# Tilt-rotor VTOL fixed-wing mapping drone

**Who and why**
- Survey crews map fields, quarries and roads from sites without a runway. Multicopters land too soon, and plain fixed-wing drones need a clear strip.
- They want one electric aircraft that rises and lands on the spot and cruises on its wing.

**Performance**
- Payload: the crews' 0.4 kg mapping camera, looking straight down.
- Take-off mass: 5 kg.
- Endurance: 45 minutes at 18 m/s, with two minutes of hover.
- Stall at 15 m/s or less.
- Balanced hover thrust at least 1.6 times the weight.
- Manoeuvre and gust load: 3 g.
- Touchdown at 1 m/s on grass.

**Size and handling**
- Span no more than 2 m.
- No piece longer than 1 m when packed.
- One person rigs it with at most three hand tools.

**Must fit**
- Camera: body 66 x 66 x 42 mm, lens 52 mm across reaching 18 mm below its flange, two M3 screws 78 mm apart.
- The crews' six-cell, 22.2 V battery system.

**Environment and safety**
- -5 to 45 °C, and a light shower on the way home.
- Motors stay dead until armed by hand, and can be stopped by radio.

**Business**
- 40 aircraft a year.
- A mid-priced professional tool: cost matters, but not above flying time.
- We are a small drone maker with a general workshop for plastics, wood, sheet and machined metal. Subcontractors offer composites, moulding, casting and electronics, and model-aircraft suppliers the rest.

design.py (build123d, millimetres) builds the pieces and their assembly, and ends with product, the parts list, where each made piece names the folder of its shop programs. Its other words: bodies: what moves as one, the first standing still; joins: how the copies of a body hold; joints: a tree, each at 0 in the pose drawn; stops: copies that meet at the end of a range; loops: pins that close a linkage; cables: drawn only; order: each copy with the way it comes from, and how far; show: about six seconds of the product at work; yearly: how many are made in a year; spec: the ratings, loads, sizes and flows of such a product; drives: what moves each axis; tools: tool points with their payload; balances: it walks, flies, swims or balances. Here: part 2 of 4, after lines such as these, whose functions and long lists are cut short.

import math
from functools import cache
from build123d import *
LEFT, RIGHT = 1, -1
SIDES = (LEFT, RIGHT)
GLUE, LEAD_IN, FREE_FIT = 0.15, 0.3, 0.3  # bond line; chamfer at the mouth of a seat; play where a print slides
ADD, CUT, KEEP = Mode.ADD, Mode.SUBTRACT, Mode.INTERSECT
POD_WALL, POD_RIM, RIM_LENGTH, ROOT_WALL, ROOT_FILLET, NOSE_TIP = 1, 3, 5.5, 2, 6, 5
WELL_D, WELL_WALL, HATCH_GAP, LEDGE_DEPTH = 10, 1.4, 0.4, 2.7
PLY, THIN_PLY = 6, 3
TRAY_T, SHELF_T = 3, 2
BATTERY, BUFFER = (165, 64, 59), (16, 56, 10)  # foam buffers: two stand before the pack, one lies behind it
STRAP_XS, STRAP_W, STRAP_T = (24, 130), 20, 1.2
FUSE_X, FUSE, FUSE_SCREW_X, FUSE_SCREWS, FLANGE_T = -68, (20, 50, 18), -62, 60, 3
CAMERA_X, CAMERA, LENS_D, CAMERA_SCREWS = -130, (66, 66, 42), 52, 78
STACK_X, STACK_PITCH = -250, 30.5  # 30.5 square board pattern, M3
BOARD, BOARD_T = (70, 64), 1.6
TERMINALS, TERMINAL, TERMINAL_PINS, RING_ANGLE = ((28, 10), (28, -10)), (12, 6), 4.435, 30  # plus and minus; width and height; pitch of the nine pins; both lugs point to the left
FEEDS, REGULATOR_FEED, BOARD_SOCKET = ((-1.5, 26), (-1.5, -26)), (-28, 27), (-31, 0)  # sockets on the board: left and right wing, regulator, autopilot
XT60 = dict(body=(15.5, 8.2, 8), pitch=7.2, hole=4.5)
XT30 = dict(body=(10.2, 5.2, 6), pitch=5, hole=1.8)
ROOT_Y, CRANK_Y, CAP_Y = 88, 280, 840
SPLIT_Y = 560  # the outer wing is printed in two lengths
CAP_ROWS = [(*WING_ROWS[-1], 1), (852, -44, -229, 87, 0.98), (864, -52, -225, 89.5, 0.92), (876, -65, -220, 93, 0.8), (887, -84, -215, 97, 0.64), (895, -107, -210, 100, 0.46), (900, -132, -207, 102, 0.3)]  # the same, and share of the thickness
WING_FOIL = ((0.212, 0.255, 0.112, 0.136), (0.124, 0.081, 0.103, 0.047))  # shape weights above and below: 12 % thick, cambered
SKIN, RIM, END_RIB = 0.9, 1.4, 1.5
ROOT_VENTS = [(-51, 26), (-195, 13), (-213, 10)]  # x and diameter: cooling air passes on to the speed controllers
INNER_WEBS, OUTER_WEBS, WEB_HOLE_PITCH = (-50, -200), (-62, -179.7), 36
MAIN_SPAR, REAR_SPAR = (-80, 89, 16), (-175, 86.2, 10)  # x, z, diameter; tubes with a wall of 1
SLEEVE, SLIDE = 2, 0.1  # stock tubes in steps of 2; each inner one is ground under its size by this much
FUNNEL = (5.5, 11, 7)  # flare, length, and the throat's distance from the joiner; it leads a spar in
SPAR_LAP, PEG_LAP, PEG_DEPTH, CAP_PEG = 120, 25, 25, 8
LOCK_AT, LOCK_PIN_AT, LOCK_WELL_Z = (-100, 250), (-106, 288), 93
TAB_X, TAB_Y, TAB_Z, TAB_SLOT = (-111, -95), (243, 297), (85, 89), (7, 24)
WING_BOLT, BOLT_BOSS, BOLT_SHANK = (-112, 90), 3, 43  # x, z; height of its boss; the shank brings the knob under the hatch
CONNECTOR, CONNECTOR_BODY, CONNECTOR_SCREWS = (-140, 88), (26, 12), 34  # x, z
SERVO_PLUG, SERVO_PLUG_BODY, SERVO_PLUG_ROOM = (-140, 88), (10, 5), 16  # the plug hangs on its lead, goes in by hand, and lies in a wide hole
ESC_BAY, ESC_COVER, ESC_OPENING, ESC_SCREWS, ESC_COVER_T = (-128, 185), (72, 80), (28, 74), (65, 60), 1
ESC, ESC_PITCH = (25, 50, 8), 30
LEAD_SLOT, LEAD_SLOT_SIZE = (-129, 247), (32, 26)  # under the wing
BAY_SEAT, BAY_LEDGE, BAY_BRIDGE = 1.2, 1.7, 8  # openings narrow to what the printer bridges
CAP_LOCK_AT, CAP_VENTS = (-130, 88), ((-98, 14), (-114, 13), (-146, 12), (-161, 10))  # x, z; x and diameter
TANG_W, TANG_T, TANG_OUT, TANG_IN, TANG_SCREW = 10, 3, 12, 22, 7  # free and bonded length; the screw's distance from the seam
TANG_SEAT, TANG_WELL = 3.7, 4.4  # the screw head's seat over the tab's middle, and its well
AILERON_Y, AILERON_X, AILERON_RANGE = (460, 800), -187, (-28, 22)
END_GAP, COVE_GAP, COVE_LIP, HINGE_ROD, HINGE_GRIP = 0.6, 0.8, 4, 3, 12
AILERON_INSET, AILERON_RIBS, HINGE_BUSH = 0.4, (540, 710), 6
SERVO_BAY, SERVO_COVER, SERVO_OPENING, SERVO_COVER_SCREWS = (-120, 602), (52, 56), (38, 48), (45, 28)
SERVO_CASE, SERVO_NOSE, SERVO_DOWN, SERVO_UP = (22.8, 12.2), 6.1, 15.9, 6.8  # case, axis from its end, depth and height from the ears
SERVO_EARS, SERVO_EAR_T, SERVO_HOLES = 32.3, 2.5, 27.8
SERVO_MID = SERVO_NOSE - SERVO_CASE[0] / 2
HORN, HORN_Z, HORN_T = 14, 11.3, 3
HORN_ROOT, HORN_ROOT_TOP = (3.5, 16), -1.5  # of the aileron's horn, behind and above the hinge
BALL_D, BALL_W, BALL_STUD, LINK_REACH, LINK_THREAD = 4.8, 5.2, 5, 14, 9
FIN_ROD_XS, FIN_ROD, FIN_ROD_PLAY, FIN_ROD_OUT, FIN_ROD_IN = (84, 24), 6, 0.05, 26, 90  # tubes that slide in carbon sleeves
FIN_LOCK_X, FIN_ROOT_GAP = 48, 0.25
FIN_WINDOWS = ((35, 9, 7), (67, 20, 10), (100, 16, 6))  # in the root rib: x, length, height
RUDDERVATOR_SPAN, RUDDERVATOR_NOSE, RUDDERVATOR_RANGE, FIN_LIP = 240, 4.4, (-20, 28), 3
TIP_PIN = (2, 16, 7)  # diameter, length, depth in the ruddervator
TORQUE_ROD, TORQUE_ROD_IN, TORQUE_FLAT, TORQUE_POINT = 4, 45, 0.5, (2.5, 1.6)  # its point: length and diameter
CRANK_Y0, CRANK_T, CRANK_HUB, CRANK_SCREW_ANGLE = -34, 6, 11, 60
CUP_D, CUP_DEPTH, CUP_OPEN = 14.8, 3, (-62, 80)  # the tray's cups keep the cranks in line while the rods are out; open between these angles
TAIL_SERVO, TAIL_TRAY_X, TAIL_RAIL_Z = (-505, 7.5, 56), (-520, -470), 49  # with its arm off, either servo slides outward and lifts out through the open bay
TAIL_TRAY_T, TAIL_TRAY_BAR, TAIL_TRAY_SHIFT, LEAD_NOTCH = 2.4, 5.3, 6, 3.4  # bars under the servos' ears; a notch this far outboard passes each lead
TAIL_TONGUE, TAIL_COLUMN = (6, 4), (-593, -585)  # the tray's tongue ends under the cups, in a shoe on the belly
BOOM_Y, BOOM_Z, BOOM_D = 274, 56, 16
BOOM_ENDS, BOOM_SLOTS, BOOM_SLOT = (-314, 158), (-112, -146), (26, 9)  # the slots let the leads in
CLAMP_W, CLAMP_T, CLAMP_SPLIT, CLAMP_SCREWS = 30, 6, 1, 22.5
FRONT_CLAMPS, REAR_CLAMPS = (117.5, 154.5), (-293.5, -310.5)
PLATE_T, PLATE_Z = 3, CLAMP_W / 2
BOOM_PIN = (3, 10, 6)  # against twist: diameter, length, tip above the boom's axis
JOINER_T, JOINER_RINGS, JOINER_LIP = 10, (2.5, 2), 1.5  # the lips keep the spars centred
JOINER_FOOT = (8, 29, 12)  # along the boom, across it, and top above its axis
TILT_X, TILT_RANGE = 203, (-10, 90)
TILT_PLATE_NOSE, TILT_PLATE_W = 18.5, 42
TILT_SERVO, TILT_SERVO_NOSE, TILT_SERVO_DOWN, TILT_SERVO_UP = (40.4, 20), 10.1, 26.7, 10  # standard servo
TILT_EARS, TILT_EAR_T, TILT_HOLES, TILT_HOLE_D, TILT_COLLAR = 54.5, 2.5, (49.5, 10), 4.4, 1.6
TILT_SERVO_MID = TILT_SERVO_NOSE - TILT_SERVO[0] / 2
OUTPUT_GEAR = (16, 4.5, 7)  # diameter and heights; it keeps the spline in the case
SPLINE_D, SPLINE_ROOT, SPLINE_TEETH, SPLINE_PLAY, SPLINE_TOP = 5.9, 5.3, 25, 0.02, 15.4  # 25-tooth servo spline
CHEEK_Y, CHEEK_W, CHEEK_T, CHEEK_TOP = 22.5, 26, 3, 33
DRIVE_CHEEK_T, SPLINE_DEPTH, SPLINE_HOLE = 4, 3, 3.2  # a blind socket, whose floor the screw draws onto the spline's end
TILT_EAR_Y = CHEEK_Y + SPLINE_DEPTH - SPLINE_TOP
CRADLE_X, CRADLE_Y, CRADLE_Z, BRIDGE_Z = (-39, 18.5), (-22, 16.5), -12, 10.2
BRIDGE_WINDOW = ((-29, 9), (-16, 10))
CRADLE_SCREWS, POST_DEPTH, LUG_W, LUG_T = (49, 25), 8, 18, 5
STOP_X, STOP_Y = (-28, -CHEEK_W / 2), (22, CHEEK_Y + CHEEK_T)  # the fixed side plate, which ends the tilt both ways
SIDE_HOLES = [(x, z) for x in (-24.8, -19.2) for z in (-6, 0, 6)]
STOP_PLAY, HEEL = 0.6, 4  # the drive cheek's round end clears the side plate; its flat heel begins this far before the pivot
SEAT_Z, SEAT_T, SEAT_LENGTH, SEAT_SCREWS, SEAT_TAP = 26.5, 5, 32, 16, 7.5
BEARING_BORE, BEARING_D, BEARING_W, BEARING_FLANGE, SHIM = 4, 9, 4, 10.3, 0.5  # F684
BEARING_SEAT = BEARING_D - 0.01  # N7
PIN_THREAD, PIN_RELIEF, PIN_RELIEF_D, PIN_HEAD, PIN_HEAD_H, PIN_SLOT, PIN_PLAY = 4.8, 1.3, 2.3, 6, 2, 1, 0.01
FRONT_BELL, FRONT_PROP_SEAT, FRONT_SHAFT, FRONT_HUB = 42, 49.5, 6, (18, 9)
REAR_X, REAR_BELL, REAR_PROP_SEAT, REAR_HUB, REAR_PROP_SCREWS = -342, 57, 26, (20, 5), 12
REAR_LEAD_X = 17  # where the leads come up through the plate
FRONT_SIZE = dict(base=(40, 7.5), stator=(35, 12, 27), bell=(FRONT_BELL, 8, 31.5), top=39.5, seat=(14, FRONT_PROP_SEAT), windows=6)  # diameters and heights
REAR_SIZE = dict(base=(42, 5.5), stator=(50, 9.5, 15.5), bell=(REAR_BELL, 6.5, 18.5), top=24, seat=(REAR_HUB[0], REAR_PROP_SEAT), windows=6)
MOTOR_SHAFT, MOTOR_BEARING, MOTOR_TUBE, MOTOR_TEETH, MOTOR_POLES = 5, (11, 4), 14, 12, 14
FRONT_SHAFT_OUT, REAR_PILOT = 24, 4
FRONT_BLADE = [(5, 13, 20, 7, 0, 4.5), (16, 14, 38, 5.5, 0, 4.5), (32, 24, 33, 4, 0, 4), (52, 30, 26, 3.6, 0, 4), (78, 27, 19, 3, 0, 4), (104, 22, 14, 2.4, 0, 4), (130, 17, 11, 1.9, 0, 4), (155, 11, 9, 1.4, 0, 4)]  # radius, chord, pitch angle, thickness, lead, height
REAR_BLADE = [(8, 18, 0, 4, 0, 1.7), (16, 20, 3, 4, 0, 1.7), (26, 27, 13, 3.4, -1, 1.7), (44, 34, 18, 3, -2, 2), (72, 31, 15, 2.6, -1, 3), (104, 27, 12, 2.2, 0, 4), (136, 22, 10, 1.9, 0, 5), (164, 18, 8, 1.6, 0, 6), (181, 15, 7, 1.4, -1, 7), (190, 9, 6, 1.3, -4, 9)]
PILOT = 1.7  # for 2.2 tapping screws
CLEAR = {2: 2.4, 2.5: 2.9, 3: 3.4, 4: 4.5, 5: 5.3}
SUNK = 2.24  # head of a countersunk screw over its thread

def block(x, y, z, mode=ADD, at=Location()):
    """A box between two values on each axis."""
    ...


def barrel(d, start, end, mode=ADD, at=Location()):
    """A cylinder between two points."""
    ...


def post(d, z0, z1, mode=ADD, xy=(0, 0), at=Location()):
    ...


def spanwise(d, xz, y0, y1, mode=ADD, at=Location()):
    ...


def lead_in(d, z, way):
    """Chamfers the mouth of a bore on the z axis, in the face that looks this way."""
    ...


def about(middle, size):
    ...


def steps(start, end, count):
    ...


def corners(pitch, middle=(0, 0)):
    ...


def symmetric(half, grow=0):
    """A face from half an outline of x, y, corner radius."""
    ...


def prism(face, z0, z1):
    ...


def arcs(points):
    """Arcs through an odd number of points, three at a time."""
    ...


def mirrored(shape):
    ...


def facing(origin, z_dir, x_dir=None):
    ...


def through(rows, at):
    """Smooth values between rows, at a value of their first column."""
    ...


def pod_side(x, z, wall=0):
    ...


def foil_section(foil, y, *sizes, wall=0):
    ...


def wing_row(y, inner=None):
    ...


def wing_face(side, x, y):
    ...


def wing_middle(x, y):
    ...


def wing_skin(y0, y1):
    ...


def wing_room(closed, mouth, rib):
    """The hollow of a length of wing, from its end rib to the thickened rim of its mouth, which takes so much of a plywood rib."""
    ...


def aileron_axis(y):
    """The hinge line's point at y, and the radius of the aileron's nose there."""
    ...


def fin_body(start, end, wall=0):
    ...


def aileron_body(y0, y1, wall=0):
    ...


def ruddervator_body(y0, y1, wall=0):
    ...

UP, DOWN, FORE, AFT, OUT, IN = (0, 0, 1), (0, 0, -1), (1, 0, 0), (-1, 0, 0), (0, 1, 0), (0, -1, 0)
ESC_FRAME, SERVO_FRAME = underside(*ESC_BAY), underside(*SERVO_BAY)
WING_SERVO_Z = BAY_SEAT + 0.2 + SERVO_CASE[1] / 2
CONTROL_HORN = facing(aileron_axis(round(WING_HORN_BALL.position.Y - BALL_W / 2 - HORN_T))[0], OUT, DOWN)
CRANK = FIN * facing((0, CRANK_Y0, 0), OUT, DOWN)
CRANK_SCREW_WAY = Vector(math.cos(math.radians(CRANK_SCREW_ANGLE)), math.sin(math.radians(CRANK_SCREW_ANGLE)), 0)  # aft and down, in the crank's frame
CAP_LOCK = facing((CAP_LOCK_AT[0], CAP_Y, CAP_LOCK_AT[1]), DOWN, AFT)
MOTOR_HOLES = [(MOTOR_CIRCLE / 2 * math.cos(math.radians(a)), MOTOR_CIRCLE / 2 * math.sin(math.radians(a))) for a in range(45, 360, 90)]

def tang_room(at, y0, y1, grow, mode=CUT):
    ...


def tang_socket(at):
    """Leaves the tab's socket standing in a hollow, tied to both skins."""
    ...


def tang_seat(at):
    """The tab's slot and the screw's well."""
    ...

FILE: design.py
def make_power_board():
    with BuildPart() as board:
        with BuildSketch():
            RectangleRounded(*BOARD, 3)
            with GridLocations(STACK_PITCH, STACK_PITCH, 2, 2):
                Circle(1.6, mode=CUT)
            with Locations(*TERMINALS), GridLocations(TERMINAL_PINS, TERMINAL_PINS, 3, 3):
                Circle(1.85 / 2, mode=CUT)
            for kind, places in ((XT60, FEEDS), (XT30, [REGULATOR_FEED])):
                with Locations(*places), GridLocations(kind["pitch"], 0, 2, 1):
                    Circle(kind["hole"] / 2, mode=CUT)
        extrude(amount=BOARD_T)
    return board.part


def make_tail_servo_tray():
    """In the aircraft's axes. It carries both servos, and a cup for each crank at the end of its tongue."""
    (x, y, top), floor = TAIL_SERVO, TAIL_RAIL_Z
    middle, window = x - SERVO_MID, (SERVO_CASE[0] + 0.6, 2 * (y + TAIL_TRAY_SHIFT) + SERVO_CASE[1] + 0.6)
    with BuildPart() as cup:  # in the crank's axes
        post(CUP_D, -TORQUE_POINT[0], CUP_DEPTH)
        with Locations((0, 0, -0.3)):
            Cone(CRANK_HUB / 2 + 0.25, CRANK_HUB / 2 + 0.95, CUP_DEPTH + 0.3, align=(Align.CENTER, Align.CENTER, Align.MIN), mode=CUT)
        with BuildSketch(Plane.XY.offset(-0.3)):
            Polygon((0, 0), *[tuple(Vector(CUP_D, 0).rotate(Axis.Z, a))[:2] for a in steps(*CUP_OPEN, 3)], align=None)
        extrude(amount=CUP_DEPTH + 1, mode=CUT)
        post(8, -13, -TORQUE_POINT[0])
        post(TORQUE_ROD + 1, -TORQUE_POINT[0] - 1, 0, CUT)
    with BuildPart() as tray:
        with BuildSketch(Plane.XY.offset(floor)):
            add(symmetric([(end, pod_side(end, floor, POD_WALL) - 0.6, 3) for end in TAIL_TRAY_X[::-1]]))
            with Locations((middle + 4, 0)), GridLocations(0, 56, 1, 2):
                RectangleRounded(36, 8, 3, mode=CUT)
        extrude(amount=TAIL_TRAY_T, dir=UP)
        block(about(middle, window[0] + 2 * TAIL_TRAY_BAR), about(0, 2 * y + SERVO_CASE[1]), (floor, top))
        block((TAIL_COLUMN[0], middle), about(0, TAIL_TONGUE[0]), (floor, floor + TAIL_TONGUE[1]))
        block(TAIL_COLUMN, about(0, TAIL_TONGUE[0]), (floor, floor + 20))
        add([CRANK * cup.part, (CRANK * cup.part).mirror(Plane.XZ)])
        block(about(middle, window[0]), about(0, window[1]), (floor, top), CUT)
        for side in SIDES:
            block((middle, middle + window[0] / 2 + LEAD_NOTCH), about(side * (y + TAIL_TRAY_SHIFT), LEAD_NOTCH), (floor, top), CUT)
        for xy in corners((SERVO_HOLES, 2 * y), (middle, 0)):
            post(PILOT, floor, top, CUT, xy)
    return tray.part


# Wings


def webs(places, y0, y1, pierced=1):
    """The first ones have pointed holes, which print without support."""
    for k, x in enumerate(places):
        with BuildSketch(Plane.YZ.offset(x - SKIN / 2)) as web:
            with Locations(((y0 + y1) / 2, 90)):
                Rectangle(y1 - y0, 60)
            for y in range(round(y0) + WEB_HOLE_PITCH, round(y1) - WEB_HOLE_PITCH // 2, WEB_HOLE_PITCH) if k < pierced else ():
                low, high, half = wing_face(-1, x, y), wing_face(1, x, y), WEB_HOLE_PITCH / 2 - 4
                z, point = (low + high) / 2, min((high - low) / 2 - 4, half - 2)
                Polygon((y - half, z), (y - half + point, z - point), (y + half - point, z - point), (y + half, z), (y + half - point, z + point), (y - half + point, z + point), align=None, mode=CUT)
        extrude(web.sketch, SKIN, FORE, mode=CUT)


def vents(y, holes):
    """Through the end rib at y: x and diameter."""
    for x, d in holes:
        spanwise(d, (x, wing_middle(x, y)), y - END_RIB - 0.5, y + END_RIB + 0.5, CUT)


def ramp(at, x, y, height, way=1):
    """A wedge on the plane z = 0 of a frame, which falls from a height at y to nothing that much further on."""
    side = Plane(at * Plane.YZ.offset(x[0]).location)
    with BuildSketch(side) as wedge:
        Polygon(*[(y, -1), (y + way * (height + 1), -1), (y, height)][::way], align=None)
    extrude(wedge.sketch, x[1] - x[0], side.z_dir, mode=CUT)


def bay_frame(at, cover, screws):
    """Leaves a frame with screw bosses standing in the hollow. Ramps carry them on the side that is printed first."""
    block(about(0, cover[0] + 3), (-cover[1] / 2 - 2.5, cover[1] / 2 + 1.5), (-5, BAY_SEAT + BAY_LEDGE), CUT, at)
    ramp(at, about(0, cover[0] + 3), cover[1] / 2 + 1.5, BAY_SEAT + BAY_LEDGE)
    for x, y in corners(screws):
        post(5.6, 0, BAY_SEAT + 7.5, CUT, (x, y), at)
        ramp(at, about(x, 2), y + 2, BAY_SEAT + 7.4)


def bay_opening(at, cover, opening, screws, count=1):
    block(about(0, cover[0] + 0.8), about(0, cover[1] + 0.8), (-5, BAY_SEAT), CUT, at)
    ramp(at, about(0, cover[0] + 0.8), -cover[1] / 2 - 0.4, BAY_SEAT, -1)
    with BuildSketch(Plane(at).offset(-5)) as window:
        with GridLocations(ESC_PITCH, 0, count, 1):
            Rectangle(*opening)
        chamfer(window.vertices().group_by(Axis.Y)[0], (opening[0] - BAY_BRIDGE) / 2)
    extrude(window.sketch, BAY_SEAT + 8, Plane(at).z_dir, mode=CUT)
    for xy in corners(screws):
        post(PILOT, 0, BAY_SEAT + 6.5, CUT, xy, at)


def tab_room(y0, y1, grow):
    block((TAB_X[0] - grow, TAB_X[1] + grow), (y0, y1), (TAB_Z[0] - grow, TAB_Z[1] + grow), CUT)


def plug_room(y0, y1, grow):
    block(about(SERVO_PLUG[0], SERVO_PLUG_BODY[0] + 2 * grow), (y0, y1), about(SERVO_PLUG[1], SERVO_PLUG_BODY[1] + 2 * grow), CUT)


def joiner_outline(spar, ring, grow=0):
    """A ring round the spar on a tapered stem, about the boom's axis: x along the boom, y up."""
    centre, radius, neck = Vector(0, spar[1] - BOOM_Z), spar[2] / 2 + ring + grow, Vector(JOINER_FOOT[0] / 2 + grow, JOINER_FOOT[2])
    touch = centre + (neck - centre).normalized().rotate(Axis.Z, math.degrees(math.acos(radius / (neck - centre).length))) * radius
    right = [Vector(neck.X, CLAMP_SPLIT / 2), neck, touch]
    left = [Vector(-p.X, p.Y) for p in right]
    sides = [Edge.make_line(a, b) for a, b in zip([*left[::-1], *right], [*left[1::-1], *right])]
    return Face(Wire([*sides, Edge.make_three_point_arc(touch, centre + (0, radius), left[2])]))


def joiner_lug(spar, ring, grow, length):
    return Solid.extrude(facing((spar[0], CRANK_Y, BOOM_Z), IN, FORE) * joiner_outline(spar, ring, grow), Vector(IN) * length)


def joiner_pocket(spar, ring):
    """Its roof slopes to the funnel's throat, so that it prints without support."""
    (x, z, d), roof, slope = spar, CRANK_Y - JOINER_T - 0.3, FUNNEL[2]
    with BuildPart() as pocket:
        add(Solid.make_cone(d / 2 + FREE_FIT + slope, d / 2 + FREE_FIT, slope, Plane((x, roof, z), z_dir=IN)))
        spanwise(4 * d, (x, z), roof, CRANK_Y)
        add(joiner_lug(spar, ring, GLUE, 2 * JOINER_T), mode=KEEP)
        spanwise(d + 2 * FREE_FIT, (x, z), roof - slope - 0.5, roof)
    return pocket.part


def funnel(spar, y):
    (x, z, d), (flare, length, _) = spar, FUNNEL
    throat = d / 2 + FREE_FIT
    with BuildSketch(Plane.XY.offset(z)) as wall:
        Polygon((x + throat, y), (x + throat + flare, y - length), (x + throat + flare + 1.2, y - length), (x + throat + 1.2, y), align=None)
    revolve(wall.sketch, Axis((x, 0, z), OUT), mode=CUT)


def aileron_cut_out():
    y0, y1 = AILERON_Y[0] - END_GAP, AILERON_Y[1] + END_GAP
    block((-300, AILERON_X + COVE_LIP), (y0, y1), (60, 120), CUT)
    (a, r0), (b, r1) = aileron_axis(y0), aileron_axis(y1)
    add(Solid.make_cone(r0 + COVE_GAP, r1 + COVE_GAP, (b - a).length, Plane(a, z_dir=b - a)), mode=CUT)
    barrel(HINGE_ROD + GLUE, aileron_axis(AILERON_Y[0] - HINGE_GRIP - 1.2)[0], aileron_axis(CAP_Y + 1)[0], CUT)


@cache
def make_left_inner_wing():
    spars = list(zip((MAIN_SPAR, REAR_SPAR), JOINER_RINGS))
    with BuildPart() as room:
        add(wing_room(CRANK_Y, ROOT_Y, PLY))
        webs(INNER_WEBS, ROOT_Y + PLY + 0.3, CRANK_Y, 2)
        bay_frame(ESC_FRAME, ESC_COVER, ESC_SCREWS)
        for spar, ring in spars:
            add(joiner_lug(spar, ring, 1.4, JOINER_T + FUNNEL[2] + 0.5), mode=CUT)
            funnel(spar, CRANK_Y - JOINER_T - FUNNEL[2] - 0.5)
        tab_room(TAB_Y[0] - 2, CRANK_Y, 1.5)
        block(about(LOCK_AT[0], SKIN), (LOCK_AT[1], CRANK_Y), (60, 120), CUT)
        plug_room(CRANK_Y - 8, CRANK_Y, 1.5)
        post(WELL_D + 2.4, TAB_Z[1], 120, CUT, LOCK_AT)
        for angle in (45, 225):  # keel and gable, to print without support
            block((0, WELL_D / 2 + 1.2), (0, WELL_D / 2 + 1.2), (TAB_Z[1], 120), CUT, Pos(LOCK_AT) * Rot(0, 0, angle))
    with BuildPart() as wing:
        add(wing_skin(ROOT_Y, CRANK_Y))
        add(room.part, mode=CUT)
        bay_opening(ESC_FRAME, ESC_COVER, ESC_OPENING, ESC_SCREWS, 2)
        add([joiner_pocket(spar, ring) for spar, ring in spars], mode=CUT)
        tab_room(TAB_Y[0] - 0.5, CRANK_Y, 0.2)
        plug_room(CRANK_Y - 9, CRANK_Y, GLUE)
        post(WELL_D, LOCK_WELL_Z, 120, CUT, LOCK_AT)
        block((0, WELL_D / 2), (0, WELL_D / 2), (LOCK_WELL_Z, wing_face(1, *LOCK_AT) - 2 * SKIN), CUT, Pos(LOCK_AT) * Rot(0, 0, 225))
        post(CLEAR[3], TAB_Z[0] - 2, LOCK_WELL_Z, CUT, LOCK_AT)
        with BuildSketch(Plane.XY.offset(70)) as slot:
            with Locations(LEAD_SLOT):
                Rectangle(*LEAD_SLOT_SIZE)
            chamfer(slot.vertices().group_by(Axis.Y)[0], (LEAD_SLOT_SIZE[0] - BAY_BRIDGE) / 2)
            fillet(slot.vertices().group_by(Axis.Y)[-1], 8)
        extrude(amount=10, mode=CUT)
        vents(CRANK_Y, ((-17, 16), (-37, 18), (-59, 12), (-123, 14), (-157, 13), (-192, 8), (-220, 5)))
    return wing.part


@cache
def make_left_mid_wing():
    spar, peg = (*MAIN_SPAR[:2], MAIN_SPAR[2] - 2), (*REAR_SPAR[:2], REAR_SPAR[2] - 2)
    with BuildPart() as room:
        add(wing_room(CRANK_Y, SPLIT_Y, PLY / 2))
        webs(OUTER_WEBS[:1], CRANK_Y, SPLIT_Y - PLY / 2 - 0.3)
        webs(OUTER_WEBS[1:], CRANK_Y, SPLIT_Y + 2, 0)
        for x, z, d in (spar, peg):
            spanwise(d + 3.2, (x, z), CRANK_Y, CRANK_Y + PEG_DEPTH + 2, CUT)
        block(about(spar[0], 2), (CRANK_Y, CRANK_Y + PEG_DEPTH + 2), (60, 120), CUT)
        tab_room(CRANK_Y, TAB_Y[1] + 2, 1.5)
        block(about(LOCK_PIN_AT[0], 6), (CRANK_Y, LOCK_PIN_AT[1] + 3), (TAB_Z[0] - 5, 120), CUT)
        block((-300, OUTER_WEBS[1]), (AILERON_Y[0] - 3, SPLIT_Y + 2), (60, 120), CUT)  # the cove is solid behind its lips
        aft, web, start = AILERON_X - 4, OUTER_WEBS[1], AILERON_Y[0] - HINGE_GRIP
        with BuildSketch(Plane.XY.offset(60)):  # the hinge's bearing grows out of the web
            Polygon((aft, AILERON_Y[0]), (aft, start), (web, start - (web - aft)), (web, AILERON_Y[0]), align=None)
        extrude(amount=60, dir=UP, mode=CUT)
    with BuildPart() as wing:
        add(wing_skin(CRANK_Y, SPLIT_Y))
        add(room.part, mode=CUT)
        aileron_cut_out()
        spanwise(spar[2] + GLUE, spar[:2], CRANK_Y, CRANK_Y + PEG_DEPTH + 3, CUT)
        spanwise(peg[2] + GLUE, peg[:2], CRANK_Y, CRANK_Y + PEG_DEPTH, CUT)
        add(Solid.make_cone((peg[2] + GLUE) / 2, (peg[2] + GLUE) / 2 - 1, 2.5, Plane((peg[0], CRANK_Y + PEG_DEPTH, peg[1]), z_dir=OUT)), mode=CUT)
        tab_room(CRANK_Y, TAB_Y[1] + 0.5, GLUE)
        spanwise(SERVO_PLUG_ROOM, SERVO_PLUG, CRANK_Y, CRANK_Y + 3, CUT)
        post(3 + GLUE, TAB_Z[0] - 3.5, 120, CUT, LOCK_PIN_AT)
        vents(CRANK_Y, ((-22, 18), (-47, 20), (-122, 14), (-159, 14), (-198, 8), (-220, 5)))
    return wing.part


@cache
def make_left_outer_wing():
    spar = (*MAIN_SPAR[:2], MAIN_SPAR[2] - 2)
    with BuildPart() as room:
        add(wing_room(CAP_Y, SPLIT_Y, PLY / 2))
        webs(OUTER_WEBS[:1], SPLIT_Y + PLY / 2 + 0.3, CAP_Y)
        webs(OUTER_WEBS[1:], SPLIT_Y - 2, CAP_Y, 0)
        spanwise(spar[2] + 3.2, spar[:2], CAP_Y - 12, CAP_Y, CUT)
        bay_frame(SERVO_FRAME, SERVO_COVER, SERVO_COVER_SCREWS)
        tang_room(CAP_LOCK, -TANG_OUT - 2, 0, 1.5)
        block(about(0, TANG_WELL + 3), (-TANG_SCREW - 4, 0), (-TANG_SEAT - 1, 20), CUT, CAP_LOCK)
        block((-300, OUTER_WEBS[1]), (SPLIT_Y - 2, AILERON_Y[1] + 3), (60, 120), CUT)  # the cove is solid behind its lips
        block((AILERON_X - 4, OUTER_WEBS[1]), (AILERON_Y[1], CAP_Y), (60, 120), CUT)
    with BuildPart() as wing:
        add(wing_skin(SPLIT_Y, CAP_Y))
        add(room.part, mode=CUT)
        aileron_cut_out()
        bay_opening(SERVO_FRAME, SERVO_COVER, SERVO_OPENING, SERVO_COVER_SCREWS)
        spanwise(spar[2] - SLIDE + FREE_FIT, spar[:2], CAP_Y - 13, CAP_Y, CUT)
        tang_seat(CAP_LOCK)
        vents(CAP_Y, CAP_VENTS + ((-52, 10), (-200, 3)))
    return wing.part


@cache
def make_left_tip_cap():
    spar = (*MAIN_SPAR[:2], MAIN_SPAR[2] - 2)
    hollow = [(y, *through(CAP_ROWS, y)) for y in (CAP_Y + END_RIB, CAP_Y + 12, CAP_Y + 22, CAP_Y + 32, CAP_Y + 40, CAP_Y + 47)]
    with BuildPart() as room:
        add(Solid.make_loft([foil_section(WING_FOIL, *row, wall=SKIN + 0.3) for row in hollow]))
        spanwise(spar[2] + 3.2, spar[:2], CAP_Y, CAP_Y + CAP_PEG, CUT)
        block(about(AILERON_X, 8), (CAP_Y, CAP_Y + CAP_PEG + 2), (60, 120), CUT)
        tang_socket(CAP_LOCK)
    with BuildPart() as cap:
        add(Solid.make_loft([foil_section(WING_FOIL, *row) for row in CAP_ROWS]))
        add(room.part, mode=CUT)
        spanwise(spar[2] - SLIDE + FREE_FIT, spar[:2], CAP_Y, CAP_Y + CAP_PEG + 2, CUT)  # the spar's end has room for the shell's expansion
        barrel(HINGE_ROD + GLUE, aileron_axis(CAP_Y - 1)[0], aileron_axis(CAP_Y + CAP_PEG + 0.5)[0], CUT)
        tang_room(CAP_LOCK, -1, TANG_IN + 0.5, GLUE)
        vents(CAP_Y, CAP_VENTS + ((-58, 12),))
    return cap.part


@cache
def make_left_aileron():
    (y0, y1), horn = AILERON_Y, CONTROL_HORN.position
    with BuildPart() as room:
        add(aileron_body(y0 + END_RIB, y1 - END_RIB, SKIN))
        for y in AILERON_Y:  # bushes for the hinge rod
            block((AILERON_X - HINGE_ROD - 1, 0), about(y, 2 * HINGE_BUSH), (60, 120), CUT)
        for y in AILERON_RIBS:
            block((-300, 0), about(y, END_RIB), (60, 120), CUT)
        block((-300, 0), (horn.Y - 2, horn.Y + HORN_T + 2), (60, 120), CUT)
    with BuildPart() as aileron:
        add(aileron_body(y0, y1))
        add(room.part, mode=CUT)
        barrel(HINGE_ROD + 0.25, aileron_axis(y0 - 1)[0], aileron_axis(y1 + 1)[0], CUT)
        block((HORN_ROOT_TOP - GLUE, HORN), (HORN_ROOT[0] - GLUE, HORN_ROOT[1] + GLUE), (-0.25, HORN_T + 0.25), CUT, CONTROL_HORN)
    return aileron.part


def make_right_inner_wing():
    return mirrored(make_left_inner_wing())


def make_right_mid_wing():
    return mirrored(make_left_mid_wing())


def make_right_outer_wing():
    return mirrored(make_left_outer_wing())


def make_right_tip_cap():
    return mirrored(make_left_tip_cap())


def make_right_aileron():
    return mirrored(make_left_aileron())


def rib_outline(y):
    """The wing's section inside the rim as a face in the XY plane: x as on the aircraft, y its height."""
    section = foil_section(WING_FOIL, y, *wing_row(y), wall=RIM + GLUE).edges().sort_by(SortBy.LENGTH)[-1]
    points = [Vector(p.X, p.Z) for p in (Vector(section.geom_adaptor().Value(k / 2)) for k in range(49))]
    return Face(Wire([*arcs(points[::-1]), Edge.make_line(points[0], points[-1])]))


def rib_holes(y, holes):
    for x, d in holes:
        with Locations((x, wing_middle(x, y))):
            Circle(d / 2, mode=CUT)


@cache
def make_root_rib():
    """The same rib serves both wings, turned over"""
    with BuildPart() as rib:
        with BuildSketch():
            add(rib_outline(ROOT_Y + PLY))
            with Locations((-232, 0)):
                Rectangle(100, 300, align=(Align.MAX, Align.CENTER), mode=CUT)
            for x, z, d in (MAIN_SPAR, REAR_SPAR, (*WING_BOLT, 5.4)):
                with Locations((x, z)):
                    Circle(d / 2 + 0.05, mode=CUT)
            with Locations(CONNECTOR):
                Rectangle(CONNECTOR_BODY[0] + 0.4, CONNECTOR_BODY[1] + 0.4, mode=CUT)
            rib_holes(ROOT_Y + PLY, [(2, 15), (-22, 24), *ROOT_VENTS])
        extrude(amount=PLY)
        for z, way in ((0, DOWN), (PLY, UP)):
            with Locations(*[facing((x, CONNECTOR[1], z), way) for x in about(CONNECTOR[0], CONNECTOR_SCREWS)]):
                CounterSinkHole(CLEAR[2] / 2, SUNK, PLY, 90)
    return rib.part


@cache
def make_joining_rib():
    """Half in the mid wing and half in the outer wing"""
    with BuildPart() as rib:
        with BuildSketch():
            add(rib_outline(SPLIT_Y + PLY / 2))
            with Locations((OUTER_WEBS[1] + SKIN, 0)):
                Rectangle(100, 300, align=(Align.MAX, Align.CENTER), mode=CUT)
            with Locations(MAIN_SPAR[:2]):
                Circle((MAIN_SPAR[2] - 2 - SLIDE + FREE_FIT) / 2, mode=CUT)
            rib_holes(SPLIT_Y, [(-45, 10), (-61, 12), (-102, 13), (-121, 13), (SERVO_PLUG[0], 12), (-158, 10)])
        extrude(amount=PLY)
    return rib.part


@cache
def make_lock_tab():
    """Pinned in the outer wing and screwed in the inner"""
    with BuildPart() as tab:
        with BuildSketch():
            with Locations((sum(TAB_X) / 2, sum(TAB_Y) / 2)):
                RectangleRounded(TAB_X[1] - TAB_X[0], TAB_Y[1] - TAB_Y[0], 4)
                SlotOverall(TAB_SLOT[1], TAB_SLOT[0], rotation=90, mode=CUT)
            with Locations(LOCK_AT, LOCK_PIN_AT):  # tapped M3, reamed 3
                Circle(1.5, mode=CUT)
        extrude(amount=TAB_Z[1] - TAB_Z[0])
    return tab.part


@cache
def make_control_horn():
    """x runs down from the hinge line to the ball"""
    with BuildPart() as horn:
        with BuildSketch():
            Polygon((HORN_ROOT_TOP, HORN_ROOT[0]), (7, HORN_ROOT[0]), (HORN - 2, -2), (HORN + 2, 2), (7, HORN_ROOT[1]), (HORN_ROOT_TOP, HORN_ROOT[1]), align=None)
            with Locations((HORN, 0)):
                Circle(3.2)
                Circle(1, mode=CUT)  # tapped M2
        extrude(amount=HORN_T)
    return horn.part


@cache
def make_controller_cover():
    """Carries two speed controllers and cools them in the slipstream"""
    with BuildPart() as cover:
        with BuildSketch():
            RectangleRounded(*ESC_COVER, 2)
            with Locations(*corners(ESC_SCREWS)):
                Circle(1.25, mode=CUT)
            with GridLocations(16, ESC[1] + 11, 3, 2):
                SlotOverall(11, 3, mode=CUT)
            with GridLocations(ESC_PITCH, 0, 2, 1):  # each controller's heat plate lies open to the air
                RectangleRounded(ESC[0] - 10, ESC[1] - 14, 3, mode=CUT)
        extrude(amount=ESC_COVER_T)
    return cover.part

@cache
def make_left_servo_cover():
    with BuildPart() as cover:
        with BuildSketch():
            RectangleRounded(*SERVO_COVER, 2)
            with Locations(*corners(SERVO_COVER_SCREWS)):
                Circle(1.3, mode=CUT)
            with Locations((SERVO_MID, HORN_Z + HORN_T / 2)):
                RectangleRounded(19, HORN_T + 1.4, 1, mode=CUT)
        extrude(amount=BAY_SEAT)
        for way in SIDES:
            block((way * (SERVO_CASE[0] / 2 + 0.25), way * (SERVO_OPENING[0] / 2 - 1)), (-7, 0), (BAY_SEAT, WING_SERVO_Z + 4))
            spanwise(PILOT, (way * SERVO_HOLES / 2, WING_SERVO_Z), -6, 0, CUT)
    return cover.part


def make_right_servo_cover():
    return mirrored(make_left_servo_cover())


def joiner(spar, ring, pin=0):
    """The upper half of a boom clamp, hung on the end of a spar inside the wing; about the boom's axis, y outward"""
    (_, z, d), (length, width, top), face = spar, JOINER_FOOT, CRANK_Y - BOOM_Y
    centre = (0, z - BOOM_Z)
    with BuildPart() as piece:
        extrude(facing((0, face, 0), IN, FORE) * joiner_outline(spar, ring), JOINER_T, IN)
        block(about(0, length), about(0, width), (CLAMP_SPLIT / 2, top))
        spanwise(d, centre, face - JOINER_T, face - JOINER_LIP, CUT)
        spanwise(d - 1.5, centre, face - JOINER_T, face, CUT)
        add(Solid.make_cone(d / 2 + 2 * LEAD_IN, d / 2, 2 * LEAD_IN, Plane((0, face - JOINER_T, centre[1]), z_dir=OUT)), mode=CUT)
        barrel(BOOM_D, (-20, 0, 0), (20, 0, 0), CUT)
        for y in about(0, CLAMP_SCREWS):
            post(2.5, 0, top, CUT, (0, y))  # tapped M2.5
        if pin:
            post(pin, 0, BOOM_PIN[2] + BOOM_PIN[1] + 1, CUT)  # reamed
    return piece.part


@cache
def make_main_joiner():
    return joiner(MAIN_SPAR, JOINER_RINGS[0], BOOM_PIN[0])


@cache
def make_rear_joiner():
    return joiner(REAR_SPAR, JOINER_RINGS[1])


# Tail. The sections are symmetric, so one panel serves both sides, turned over


@cache
def make_tail_panel():
    web = RUDDERVATOR_NOSE + COVE_GAP + SKIN
    with BuildPart() as room:
        add(fin_body(0.005, 0.82, SKIN + 0.05))
        block(about(web, 1), (0, RUDDERVATOR_SPAN + 2), (-10, 10), CUT)
        block((-60, web), (RUDDERVATOR_SPAN, RUDDERVATOR_SPAN + 3), (-10, 10), CUT)
        block((-4, web), (RUDDERVATOR_SPAN, RUDDERVATOR_SPAN + 9), (-10, 10), CUT)
        for x in FIN_ROD_XS:
            spanwise(FIN_ROD + 2.2, (x, 0), 0, FIN_ROD_IN + 2, CUT)
            block(about(x, 1), (0, FIN_ROD_IN + 2), (-10, 10), CUT)
        tang_socket(Pos(FIN_LOCK_X, 0))
    with BuildPart() as panel:
        add(fin_body(0, 1))
        add(room.part, mode=CUT)
        block((-60, FIN_LIP), (-1, RUDDERVATOR_SPAN + END_GAP), (-10, 10), CUT)
        spanwise(2 * (RUDDERVATOR_NOSE + COVE_GAP), (0, 0), -1, RUDDERVATOR_SPAN + END_GAP, CUT)
        spanwise(TIP_PIN[0] + 0.25, (0, 0), RUDDERVATOR_SPAN, RUDDERVATOR_SPAN + TIP_PIN[1] - TIP_PIN[2] + 1, CUT)
        for x in FIN_ROD_XS:
            spanwise(FIN_ROD + GLUE, (x, 0), -1, FIN_ROD_IN + 0.5, CUT)
        tang_room(Pos(FIN_LOCK_X, 0), -1, TANG_IN + 0.5, GLUE)
        with BuildSketch(Plane.XZ):
            for x, length, height in FIN_WINDOWS:
                with Locations((x, 0)):
                    SlotOverall(length, height)
        extrude(amount=-4, mode=CUT)
        block((-60, 200), (-1, FIN_ROOT_GAP), (-20, 20), CUT)
    return panel.part


@cache
def make_ruddervator():
    with BuildPart() as room:
        add(ruddervator_body(END_GAP + END_RIB, RUDDERVATOR_SPAN - END_RIB, SKIN))
        block((-4, 10), (0, TORQUE_ROD_IN + 2), (-10, 10), CUT)
        block((-3, 10), (RUDDERVATOR_SPAN - 9, RUDDERVATOR_SPAN), (-10, 10), CUT)
    with BuildPart() as flap:
        add(ruddervator_body(END_GAP, RUDDERVATOR_SPAN))
        add(room.part, mode=CUT)
        spanwise(TORQUE_ROD + GLUE, (0, 0), 0, TORQUE_ROD_IN + 0.5, CUT)
        spanwise(TIP_PIN[0] + GLUE, (0, 0), RUDDERVATOR_SPAN - TIP_PIN[2] - 0.3, RUDDERVATOR_SPAN, CUT)
        spanwise(3.5, (-11, 0), 0, 4, CUT)  # vent
    return flap.part


@cache
def make_torque_rod():
    """z from the point that finds the crank; the crank's set screw bears on the flat"""
    point, tip = TORQUE_POINT
    with BuildPart() as rod:
        Cone(tip / 2, TORQUE_ROD / 2, point, align=(Align.CENTER, Align.CENTER, Align.MIN))
        post(TORQUE_ROD, point, point + TORQUE_ROD_IN - CRANK_Y0)
        chamfer(rod.edges().filter_by(GeomType.CIRCLE).sort_by(Axis.Z)[-1], 0.3)
        block((TORQUE_ROD / 2 - TORQUE_FLAT, 3), (-3, 3), (0, point + CRANK_T), CUT)
    return rod.part


@cache
def make_crank():
    with BuildPart() as crank:
        with BuildSketch():
            Circle(CRANK_HUB / 2)
            with Locations((HORN / 2, 0)):
                SlotCenterToCenter(HORN, 5.5)
            Circle(TORQUE_ROD / 2 + 0.015, mode=CUT)  # reamed, for drawn bar h9
            with Locations((HORN, 0)):
                Circle(1, mode=CUT)  # tapped M2
        extrude(amount=CRANK_T)
        for z, way in ((0, DOWN), (CRANK_T, UP)):
            lead_in(TORQUE_ROD, z, way)
        middle = Vector(0, 0, CRANK_T / 2)
        barrel(3, middle, middle + CRANK_SCREW_WAY * (CRANK_HUB / 2 + 0.5), CUT)  # tapped M3
    return crank.part


# Boom clamps and motor plates


def clamp_half(hole):
    """x across the boom, y away from the split, z along the boom."""
    with BuildPart() as half:
        with BuildSketch():
            with Locations((0, CLAMP_SPLIT / 2)):
                Rectangle(CLAMP_W, (CLAMP_W - CLAMP_SPLIT) / 2, align=(Align.CENTER, Align.MIN))
            Circle(BOOM_D / 2, mode=CUT)
        extrude(amount=CLAMP_T)
        for x in about(0, CLAMP_SCREWS):
            spanwise(hole, (x, CLAMP_T / 2), 0, CLAMP_W, CUT)
    return half.part


@cache
def make_clamp_saddle():
    return clamp_half(CLEAR[2.5])


@cache
def make_clamp_cap():
    return clamp_half(2.5)  # tapped M2.5: the saddle's screws enter from below, the plate's from above


def sunk_holes(d, points, z, way=UP):
    """Countersunk clearance holes in the face at z."""
    with Locations(*[facing((x, y, z), way) for x, y in points]):
        CounterSinkHole(CLEAR[d] / 2, SUNK * d / 2, 8, 90)


def clamp_holes(clamps, origin):
    return [(x - origin, y) for x in clamps for y in about(0, CLAMP_SCREWS)]


CRADLE_HOLES = corners(CRADLE_SCREWS, (TILT_SERVO_MID, 0))


@cache
def make_tilt_plate():
    aft, neck = FRONT_CLAMPS[0] - TILT_X - CLAMP_T / 2 - 1.5, BOOM_ENDS[1] - TILT_X
    with BuildPart() as plate:
        with BuildSketch():
            add(symmetric([(TILT_PLATE_NOSE, TILT_PLATE_W / 2, 3), (neck + 12, TILT_PLATE_W / 2, 6), (neck, CLAMP_W / 2, 6), (aft, CLAMP_W / 2, 2)]))
        extrude(amount=PLATE_T)
        sunk_holes(2.5, clamp_holes(FRONT_CLAMPS, TILT_X) + CRADLE_HOLES, PLATE_T)
    return plate.part


@cache
def make_rear_plate():
    aft, fore = -REAR_SIZE["base"][0] / 2 + 1, REAR_CLAMPS[0] - REAR_X + CLAMP_T / 2 + 1.5
    with BuildPart() as plate:
        with BuildSketch():
            add(symmetric([(fore, CLAMP_W / 2, 2), (aft, CLAMP_W / 2, 10)]))
            Circle(5, mode=CUT)
            with Locations(*MOTOR_HOLES):
                Circle(CLEAR[3] / 2, mode=CUT)
            with Locations((REAR_LEAD_X, 0)):
                SlotOverall(13, 5, rotation=90, mode=CUT)
        extrude(amount=PLATE_T)
        sunk_holes(2.5, clamp_holes(REAR_CLAMPS, REAR_X), PLATE_T)
    return plate.part


# Tilt unit

EAR_HOLES = corners(TILT_HOLES, (TILT_SERVO_MID, 0))  # x, z


def cradle_islands():
    """The x and y limits of what hangs from the bridge: pivot lug, two servo posts, side plate."""
    case, posts = about(TILT_SERVO_MID, TILT_SERVO[0] + 0.4), (TILT_EAR_Y - POST_DEPTH, TILT_EAR_Y)
    return [(about(0, LUG_W), (CRADLE_Y[0], CRADLE_Y[0] + LUG_T)), ((CRADLE_X[0], case[0]), posts), ((case[1], CRADLE_X[1]), posts), (STOP_X, STOP_Y)]


@cache
def make_left_cradle():
    (x0, x1), (y0, y1) = CRADLE_X, CRADLE_Y
    with BuildPart() as cradle:
        with BuildSketch(Plane.XY.offset(BRIDGE_Z)) as bridge:
            Polygon((x0, y0), (x1, y0), (x1, y1), (STOP_X[1], y1), (STOP_X[1], STOP_Y[1]), (STOP_X[0], STOP_Y[1]), (STOP_X[0], y1), (x0, y1), align=None)
            fillet([v for v in bridge.vertices() if abs(v.Y - y1) < 0.01 and x0 < v.X < x1], 5.5)
            fillet([v for v in bridge.vertices() if abs(v.X - x0) * abs(v.X - x1) < 0.01], 2)
            with Locations(tuple(sum(ends) / 2 for ends in BRIDGE_WINDOW)):
                RectangleRounded(*(b - a for a, b in BRIDGE_WINDOW), 5.5, mode=CUT)
        extrude(amount=PLATE_Z - BRIDGE_Z)
        for x, y in cradle_islands():
            block(x, y, (CRADLE_Z, BRIDGE_Z))
        for xy in CRADLE_HOLES:
            post(2.5, BRIDGE_Z, PLATE_Z, CUT, xy)  # tapped M2.5
        spanwise(3, (0, 0), y0, y0 + LUG_T, CUT)  # tapped M3
        for xz in EAR_HOLES:
            spanwise(4, xz, TILT_EAR_Y - POST_DEPTH, TILT_EAR_Y, CUT)  # tapped M4
        for xz in SIDE_HOLES:
            spanwise(2, xz, *STOP_Y, CUT)
    return cradle.part


def make_right_cradle():
    return mirrored(make_left_cradle())


def spline_points(play=0):
    """A servo spline's section."""
    points = []
    for k in range(SPLINE_TEETH):
        for share, d in ((-0.4, SPLINE_ROOT), (-0.1, SPLINE_D), (0.1, SPLINE_D), (0.4, SPLINE_ROOT)):
            angle = 2 * math.pi * (k + share) / SPLINE_TEETH
            points.append((-(d + play) / 2 * math.sin(angle), (d + play) / 2 * math.cos(angle)))
    return points


SEAT_HOLES = [(x, SEAT_Z + SEAT_T / 2) for x in about(0, SEAT_SCREWS)]


@cache
def make_idler_cheek():
    """y up from the pivot, z outward from the motor seat."""
    with BuildPart() as plate:
        with BuildSketch() as outline:
            Rectangle(CHEEK_W, CHEEK_TOP, align=(Align.CENTER, Align.MIN))
            fillet(outline.vertices().group_by(Axis.Y)[-1], 2)
            Circle(CHEEK_W / 2)
            Circle(BEARING_SEAT / 2, mode=CUT)  # reamed, a press fit
        extrude(amount=CHEEK_T)
        sunk_holes(2.5, SEAT_HOLES, CHEEK_T)
        lead_in(BEARING_D, CHEEK_T, UP)
    return plate.part


def drive_cheek(fore):
    """The same axes, with the nose at +x or -x. The hollow of its back meets the side plate when it leans aft, and its heel in cruise."""
    half, radius = CHEEK_W / 2, CHEEK_W / 2 - STOP_PLAY
    stop = Vector(STOP_X[1], PLATE_Z).rotate(Axis.Z, TILT_RANGE[0])  # where the side plate's top edge lands
    tangent = stop.normalized().rotate(Axis.Z, math.degrees(math.acos(radius / stop.length))) * radius
    hollow = stop + (stop - tangent).normalized() * 1.5
    edge = [(tangent.X, tangent.Y), (hollow.X, hollow.Y), (-half, hollow.Y + 3), (-half, CHEEK_TOP), (half, CHEEK_TOP), (half, -half), (HEEL, -half), (0, -radius)]
    edge = [(fore * x, y) for x, y in edge]
    with BuildPart() as plate:
        with BuildSketch() as outline:
            with BuildLine():
                Polyline(edge)
                ThreePointArc(edge[-1], (-fore * radius / math.sqrt(2), -radius / math.sqrt(2)), edge[0])
            make_face()
            fillet(outline.vertices().group_by(Axis.Y)[-1], 2)
            fillet(outline.vertices().sort_by_distance((fore * half, -half, 0))[0], 0.8)
            Circle(SPLINE_HOLE / 2, mode=CUT)
        extrude(amount=DRIVE_CHEEK_T, dir=UP)
        with BuildSketch():
            Polygon(*spline_points(SPLINE_PLAY), align=None)  # 25-tooth servo spline, broached
        extrude(amount=SPLINE_DEPTH, dir=UP, mode=CUT)
        sunk_holes(2.5, SEAT_HOLES, DRIVE_CHEEK_T)
        lead_in(SPLINE_D, 0, DOWN)
    return plate.part


def make_left_drive_cheek():
    return drive_cheek(RIGHT)


def make_right_drive_cheek():
    return drive_cheek(LEFT)


@cache
def make_motor_seat():
    half = CHEEK_W / 2
    with BuildPart() as seat:
        with BuildSketch():
            with BuildLine():
                for way in (1, -1):
                    ThreePointArc((way * half, -way * CHEEK_Y), (way * SEAT_LENGTH / 2, 0), (way * half, way * CHEEK_Y))
                    Line((way * half, way * CHEEK_Y), (-way * half, way * CHEEK_Y))
            make_face()
            Circle(5, mode=CUT)  # clears the motor's shaft
        extrude(amount=SEAT_T)
        sunk_holes(3, MOTOR_HOLES, 0, DOWN)  # four M3 on a 25 circle
        for x in about(0, SEAT_SCREWS):
            for side in SIDES:
                spanwise(2.5, (x, SEAT_T / 2), side * (CHEEK_Y - SEAT_TAP), side * CHEEK_Y, CUT)  # tapped M2.5
    return seat.part


@cache
def make_pivot_pin():
    """A shoulder screw: z = 0 at the shoulder, the thread below."""
    journal = BEARING_W + SHIM
    with BuildPart() as pin:
        post(3, -PIN_THREAD, -PIN_RELIEF)
        chamfer(pin.edges().sort_by(Axis.Z)[0], 0.4)
        post(PIN_RELIEF_D, -PIN_RELIEF, 0)
        post(BEARING_BORE - PIN_PLAY, 0, journal)
        chamfer([e for e in pin.edges().filter_by(GeomType.CIRCLE) if e.radius > 1.9 and abs(e.arc_center.Z) < 0.01], 0.2)
        post(PIN_HEAD, journal, journal + PIN_HEAD_H)
        chamfer(pin.edges().filter_by(GeomType.CIRCLE).sort_by(Axis.Z)[-1], 0.3)
        block(about(0, PIN_SLOT), (-PIN_HEAD, PIN_HEAD), (journal + PIN_HEAD_H / 2, journal + PIN_HEAD_H), CUT)
    return pin.part


# Bought: fasteners, tubes and bearings


def hexagon(flats, z0, z1, mode=ADD):
    add(prism(Face(Wire.make_polygon([Vector(flats / math.sqrt(3), 0).rotate(Axis.Z, a) for a in range(0, 360, 60)])), z0, z1), mode=mode)


@cache
def make_screw(head, d, length):
    """The head bears on z = 0; a countersunk one is flush there."""
    with BuildPart() as screw:
        post(d, -length, 0)
        if head == "sunk":
            add(Solid.make_cone(SUNK * d / 2, d / 2, (SUNK - 1) * d / 2, Plane((0, 0, 0), z_dir=DOWN)))
            hexagon(0.62 * d, -0.4 * d, 0, CUT)
        elif head == "set":
            hexagon(d / 2, -d / 2, 0, CUT)
        elif head == "cap":
            post(1.8 * d, 0, d)
            hexagon(0.8 * d, d / 2, d, CUT)
        elif head == "button":
            post(1.9 * d, 0, 0.1 * d)
            add(Solid.make_cone(0.95 * d, 0.5 * d, 0.45 * d, Plane((0, 0, 0.1 * d))))
            hexagon(2 * d / 3, 0.2 * d, d, CUT)
        else:
            post(1.9 * d, 0, 0.82 * d)
            chamfer(screw.edges().sort_by(Axis.Z)[-1], 0.3 * d)
            for size in ((0.6, d), (d, 0.6)):
                block(about(0, size[0]), about(0, size[1]), (0.35 * d, d), CUT)
    return screw.part


@cache
def make_tube(d, bore, z0, z1):
    """Tube, rod, washer, dowel or insert."""
    with BuildPart() as tube:
        post(d, z0, z1)
        if bore:
            post(bore, z0, z1, CUT)
    return tube.part


@cache
def make_sliding_tube(d, play, z0, z1):
    """A stock tube with a wall of 1, ground under its size and chamfered."""
    with BuildPart() as tube:
        post(d - play, z0, z1)
        chamfer(tube.edges().filter_by(GeomType.CIRCLE), 0.5)
        post(d - 2, z0, z1, CUT)
    return tube.part


@cache
def make_nut(d, flats, height, collar=0):
    with BuildPart() as nut:
        hexagon(flats, 0, height)
        post(flats - 0.6, 0, height + collar)
        post(d, 0, height + collar, CUT)
    return nut.part


@cache
def make_standoff(length):
    with BuildPart() as standoff:
        hexagon(5.5, 0, length)
        post(3, -6, 0)
        post(3, length - 5, length, CUT)
    return standoff.part


@cache
def make_thumb_screw():
    with BuildPart() as screw:
        post(16, BOLT_SHANK, BOLT_SHANK + 6)
        with Locations((0, 0, BOLT_SHANK + 3)), PolarLocations(8, 24):
            Box(0.7, 0.7, 8, rotation=(0, 0, 45), mode=CUT)
        post(6, 0, BOLT_SHANK)
        post(10, 0, 2)
        post(4, -12, 0)
    return screw.part


@cache
def make_tee_nut():
    with BuildPart() as nut:
        post(15, 0, 1.1)
        post(5.3, -PLY, 0)
        post(4, -7, 2, CUT)
    return nut.part


@cache
def make_bearing_outer():
    with BuildPart() as ring:
        post(BEARING_D, 0, BEARING_W)
        post(BEARING_FLANGE, CHEEK_T, BEARING_W)
        post(6.6, 0, BEARING_W, CUT)
    return ring.part


@cache
def make_boom():
    """z along the boom; the slots face +y."""
    with BuildPart() as boom:
        add(make_tube(BOOM_D, BOOM_D - 2, *BOOM_ENDS))
        with BuildSketch(Plane.ZX):
            with Locations(*[(x, 0) for x in BOOM_SLOTS]):
                SlotOverall(*BOOM_SLOT)
        extrude(amount=BOOM_D, mode=CUT)
        barrel(BOOM_PIN[0] + 0.05, (-BOOM_D, 0, MAIN_SPAR[0]), (BOOM_D, 0, MAIN_SPAR[0]), CUT)
    return boom.part


@cache
def make_slot_grommet():
    """Lines a slot of the boom, in the boom's axes"""
    (length, width), lip = BOOM_SLOT, 0.7
    with BuildPart() as grommet:
        with BuildSketch(Plane.ZX):
            SlotOverall(length + 2.4, width + 2.4)
            SlotOverall(length - 2, width - 2, mode=CUT)
        extrude(amount=BOOM_D)
        add(make_tube(BOOM_D + 2 * lip, BOOM_D - 2 - 2 * lip, -length, length), mode=KEEP)
        with Locations((0, 0, -BOOM_SLOTS[0])):
            add(make_boom(), mode=CUT)
    return grommet.part


@cache
def make_boom_bush():
    """z = 0 on the boom's end"""
    with BuildPart() as bush:
        post(BOOM_D - 2.1, -6, 0)
        post(BOOM_D, 0, 1)
        post(11.5, -6, 1, CUT)
    return bush.part


# Bought: motors, propellers and servos


def bearing_heights(size):
    return (2, size["bell"][2] - MOTOR_BEARING[1] - 0.5)


@cache
def make_motor_base(front):
    size = FRONT_SIZE if front else REAR_SIZE
    d, height = size["base"]
    with BuildPart() as base:
        post(d, 0, height)
        for angle in (0, 180) if front else (90, 270):  # cooling slots
            block((d / 2 - 5, d), (-8, 8), (2.5, height - 2), CUT, Rot(0, 0, angle))
        post(MOTOR_TUBE, height, size["bell"][2] - 0.5)
        post(MOTOR_BEARING[0] - 2, 0, 40, CUT)
        low, high = bearing_heights(size)
        post(MOTOR_BEARING[0], 0, low + MOTOR_BEARING[1], CUT)
        post(MOTOR_BEARING[0], high, 40, CUT)
        for xy in MOTOR_HOLES:
            post(3, 0, height, CUT, xy)
    return base.part


@cache
def make_stator(front):
    d, z0, z1 = (FRONT_SIZE if front else REAR_SIZE)["stator"]
    with BuildPart() as stator:
        post(d, z0, z1)
        post(d - 2.4, z0, z1, CUT)
        post(0.56 * d, z0, z1)
        for k in range(MOTOR_TEETH):
            turn = Rot(0, 0, 360 * k / MOTOR_TEETH)
            block((0.25 * d, d / 2 - 0.8), about(0, 0.08 * d), (z0, z1), at=turn)  # tooth
            block((0.29 * d, d / 2 - 1.7), about(0, 0.145 * d), (z0 - 2, z1 + 2.5), at=turn)  # coil
            block((0.4 * d, d), about(0, 1.6), (z0, z1), CUT, turn * Rot(0, 0, 180 / MOTOR_TEETH))
        post(MOTOR_TUBE, z0, z1, CUT)
    return stator.part


@cache
def make_bell(front):
    """The steel ring with its magnets."""
    size = FRONT_SIZE if front else REAR_SIZE
    (d, z0, z1), (core, *heights) = size["bell"], size["stator"]
    with BuildPart() as bell:
        add(make_tube(d, d - 3, z0, z1))
        for k in range(MOTOR_POLES):
            block((core / 2 + 0.3, d / 2 - 1), about(0, core / 6), heights, at=Rot(0, 0, 360 * k / MOTOR_POLES))
    return bell.part


@cache
def make_rotor(front):
    """The windowed cap with shaft and propeller seat."""
    size = FRONT_SIZE if front else REAR_SIZE
    (d, _, z), top, (seat, seat_z) = size["bell"], size["top"], size["seat"]
    with BuildPart() as rotor:
        with BuildSketch(Plane.XZ):
            Polygon((0, z), (3.5, z), (seat / 2, z + 1.5), (seat / 2, top - 2.5), (d / 2 - 5, top - 2.5), (d / 2 - 1.5, z + 1), (d / 2 - 1.5, z), (d / 2, z), (d / 2, z + 2), (d / 2 - 4, top), (0, top), align=None)
        revolve(axis=Axis.Z)
        inner, outer = seat / 2 + 2.5, d / 2 + 1 if front else d / 2 - 5.5
        with BuildSketch(Plane.XY.offset(z + 1.5)) as windows:
            Circle(outer)
            Circle(inner, mode=CUT)
            with PolarLocations(d / 2, size["windows"]):
                Rectangle(d, 5, mode=CUT)
            fillet(windows.vertices(), 1.5)
        extrude(amount=10, mode=CUT)
        post(seat, top, seat_z)
        post(MOTOR_SHAFT - 0.02, 0.6, z)
        post(7, 0.6, 1.9)  # retaining ring
        post(*((FRONT_SHAFT, seat_z, seat_z + FRONT_SHAFT_OUT) if front else (REAR_PILOT, seat_z, seat_z + REAR_HUB[1] - 2)))
        for y in () if front else about(0, REAR_PROP_SCREWS):
            post(3, seat_z - 6, seat_z, CUT, (0, y))
    return rotor.part


def propeller(rows, hub, bore, screws=()):
    """Two blades along x, for a rotor that turns anticlockwise."""
    sections = [Pos(r, lead, z) * Rot(pitch, 0, 0) * Rot(0, 0, 90) * foil_section(WING_FOIL, 0, chord / 2, -chord / 2, 0, thick / (0.12 * chord)) for r, chord, pitch, thick, lead, z in rows]
    with BuildPart() as prop:
        post(hub[0], 0, hub[1])
        with PolarLocations(0, 2):
            add(Solid.make_loft(sections))
        post(hub[0] + 1, -10, 0, CUT)
        post(hub[0] - 2, hub[1], 20, CUT)
        post(bore + 0.05, 0, hub[1], CUT)
        for y in screws:
            post(3.2, 0, hub[1], CUT, (0, y))
    return prop.part


@cache
def make_propeller(front, turn):
    prop = propeller(FRONT_BLADE, FRONT_HUB, FRONT_SHAFT) if front else propeller(REAR_BLADE, REAR_HUB, REAR_PILOT, about(0, REAR_PROP_SCREWS))
    return prop if turn > 0 else mirrored(prop)


def servo_case(case, nose, down, up, ears, ear_t, holes, hole_d, top):
    """z along the output from under the ears; the case runs back along -x."""
    middle = nose - case[0] / 2
    with BuildPart() as servo:
        with BuildSketch(Plane.XY.offset(-down)):
            with Locations((middle, 0)):
                RectangleRounded(*case, 1)
        extrude(amount=down + up)
        block(about(middle, ears), about(0, case[1]), (0, ear_t))
        post(min(case[1] - 1, 13), up, top)
        post(SPLINE_D + 0.1, top - 5, top, CUT)
        for xy in holes:
            post(hole_d, 0, ear_t, CUT, xy)
    return servo.part


@cache
def make_tilt_servo():
    (d, z0, z1), collar = OUTPUT_GEAR, TILT_SERVO_UP + TILT_COLLAR
    with BuildPart() as servo:
        add(servo_case(TILT_SERVO, TILT_SERVO_NOSE, TILT_SERVO_DOWN, TILT_SERVO_UP, TILT_EARS, TILT_EAR_T, EAR_HOLES, TILT_HOLE_D, collar))
        post(10, TILT_SERVO_UP, collar, xy=(-8.2, 0))  # cover of the gear beside the output
        post(d + 0.6, z0 - 0.1, z1 + 0.1, CUT)
    return servo.part


@cache
def make_tilt_output():
    collar = TILT_SERVO_UP + TILT_COLLAR
    with BuildPart() as output:
        post(*OUTPUT_GEAR)
        post(SPLINE_D, OUTPUT_GEAR[2], collar)
        with BuildSketch(Plane.XY.offset(collar)):
            Polygon(*spline_points(), align=None)
        extrude(amount=SPLINE_TOP - collar)
        post(3, SPLINE_TOP - 6.5, SPLINE_TOP, CUT)
    return output.part


SERVO_EAR_HOLES = [(x, 0) for x in about(SERVO_MID, SERVO_HOLES)]


@cache
def make_surface_servo():
    return servo_case(SERVO_CASE, SERVO_NOSE, SERVO_DOWN, SERVO_UP, SERVO_EARS, SERVO_EAR_T, SERVO_EAR_HOLES, 2.3, HORN_Z - 1)


@cache
def make_servo_arm():
    with BuildPart() as arm:
        with BuildSketch(Plane.XY.offset(HORN_Z)):
            Circle(3.6)
            with Locations((HORN / 2, 0)):
                SlotCenterToCenter(HORN, 5.4)
            with Locations((HORN, 0)):
                Circle(1, mode=CUT)
        extrude(amount=HORN_T)
        post(SPLINE_D, HORN_Z - 5.9, HORN_Z)
    return arm.part


@cache
def make_ball_stud():
    with BuildPart() as stud:
        Sphere(BALL_D / 2)
        post(2.4, -BALL_W / 2, 0)
        post(2, -BALL_W / 2 - BALL_STUD, 0)
        hexagon(1.5, 0.5, BALL_D, CUT)
    return stud.part


@cache
def make_ball_socket():
    with BuildPart() as socket:
        post(7, -1.1, 1.1)
        barrel(4, (4.5, 0, 0), (LINK_REACH, 0, 0))
        block((2, 5), (-1.8, 1.8), (-1.1, 1.1))
        Sphere(BALL_D / 2 + 0.02, mode=CUT)
        barrel(2, (LINK_REACH - LINK_THREAD, 0, 0), (LINK_REACH, 0, 0), CUT)
    return socket.part




def case(size, radius=1.5, z=0):
    with BuildSketch(Plane.XY.offset(z)) as outline:
        RectangleRounded(size[0], size[1], radius)
    add(Solid.extrude(outline.face().moved(Pos(0, 0, z - outline.face().center().Z)), (0, 0, size[2])))


@cache
def make_module(*size):
    """A cased or shrink-wrapped unit that stands on z = 0."""
    with BuildPart() as module:
        case(size)
    return module.part


@cache
def make_strap():
    with BuildPart() as strap:
        block(about(0, STRAP_W), about(0, BATTERY[1] + 2 * STRAP_T), (-TRAY_T - STRAP_T, BATTERY[2] + STRAP_T))
        fillet(strap.edges().filter_by(Axis.X), STRAP_T)
        block(about(0, STRAP_W), about(0, BATTERY[1]), (-TRAY_T, BATTERY[2]), CUT)
        block(about(0, STRAP_W + 4), (8, 20), (BATTERY[2] + STRAP_T, BATTERY[2] + 4))  # buckle
    return strap.part


def make_camera():
    with BuildPart() as camera:
        case(CAMERA, 4)
        case((12, CAMERA_SCREWS + 10, FLANGE_T), 3)
        post(LENS_D, -18, 0)
        post(LENS_D - 10, -18, -16, CUT)
        for y in about(0, CAMERA_SCREWS):
            post(CLEAR[3], 0, FLANGE_T, CUT, (0, y))
    return camera.part
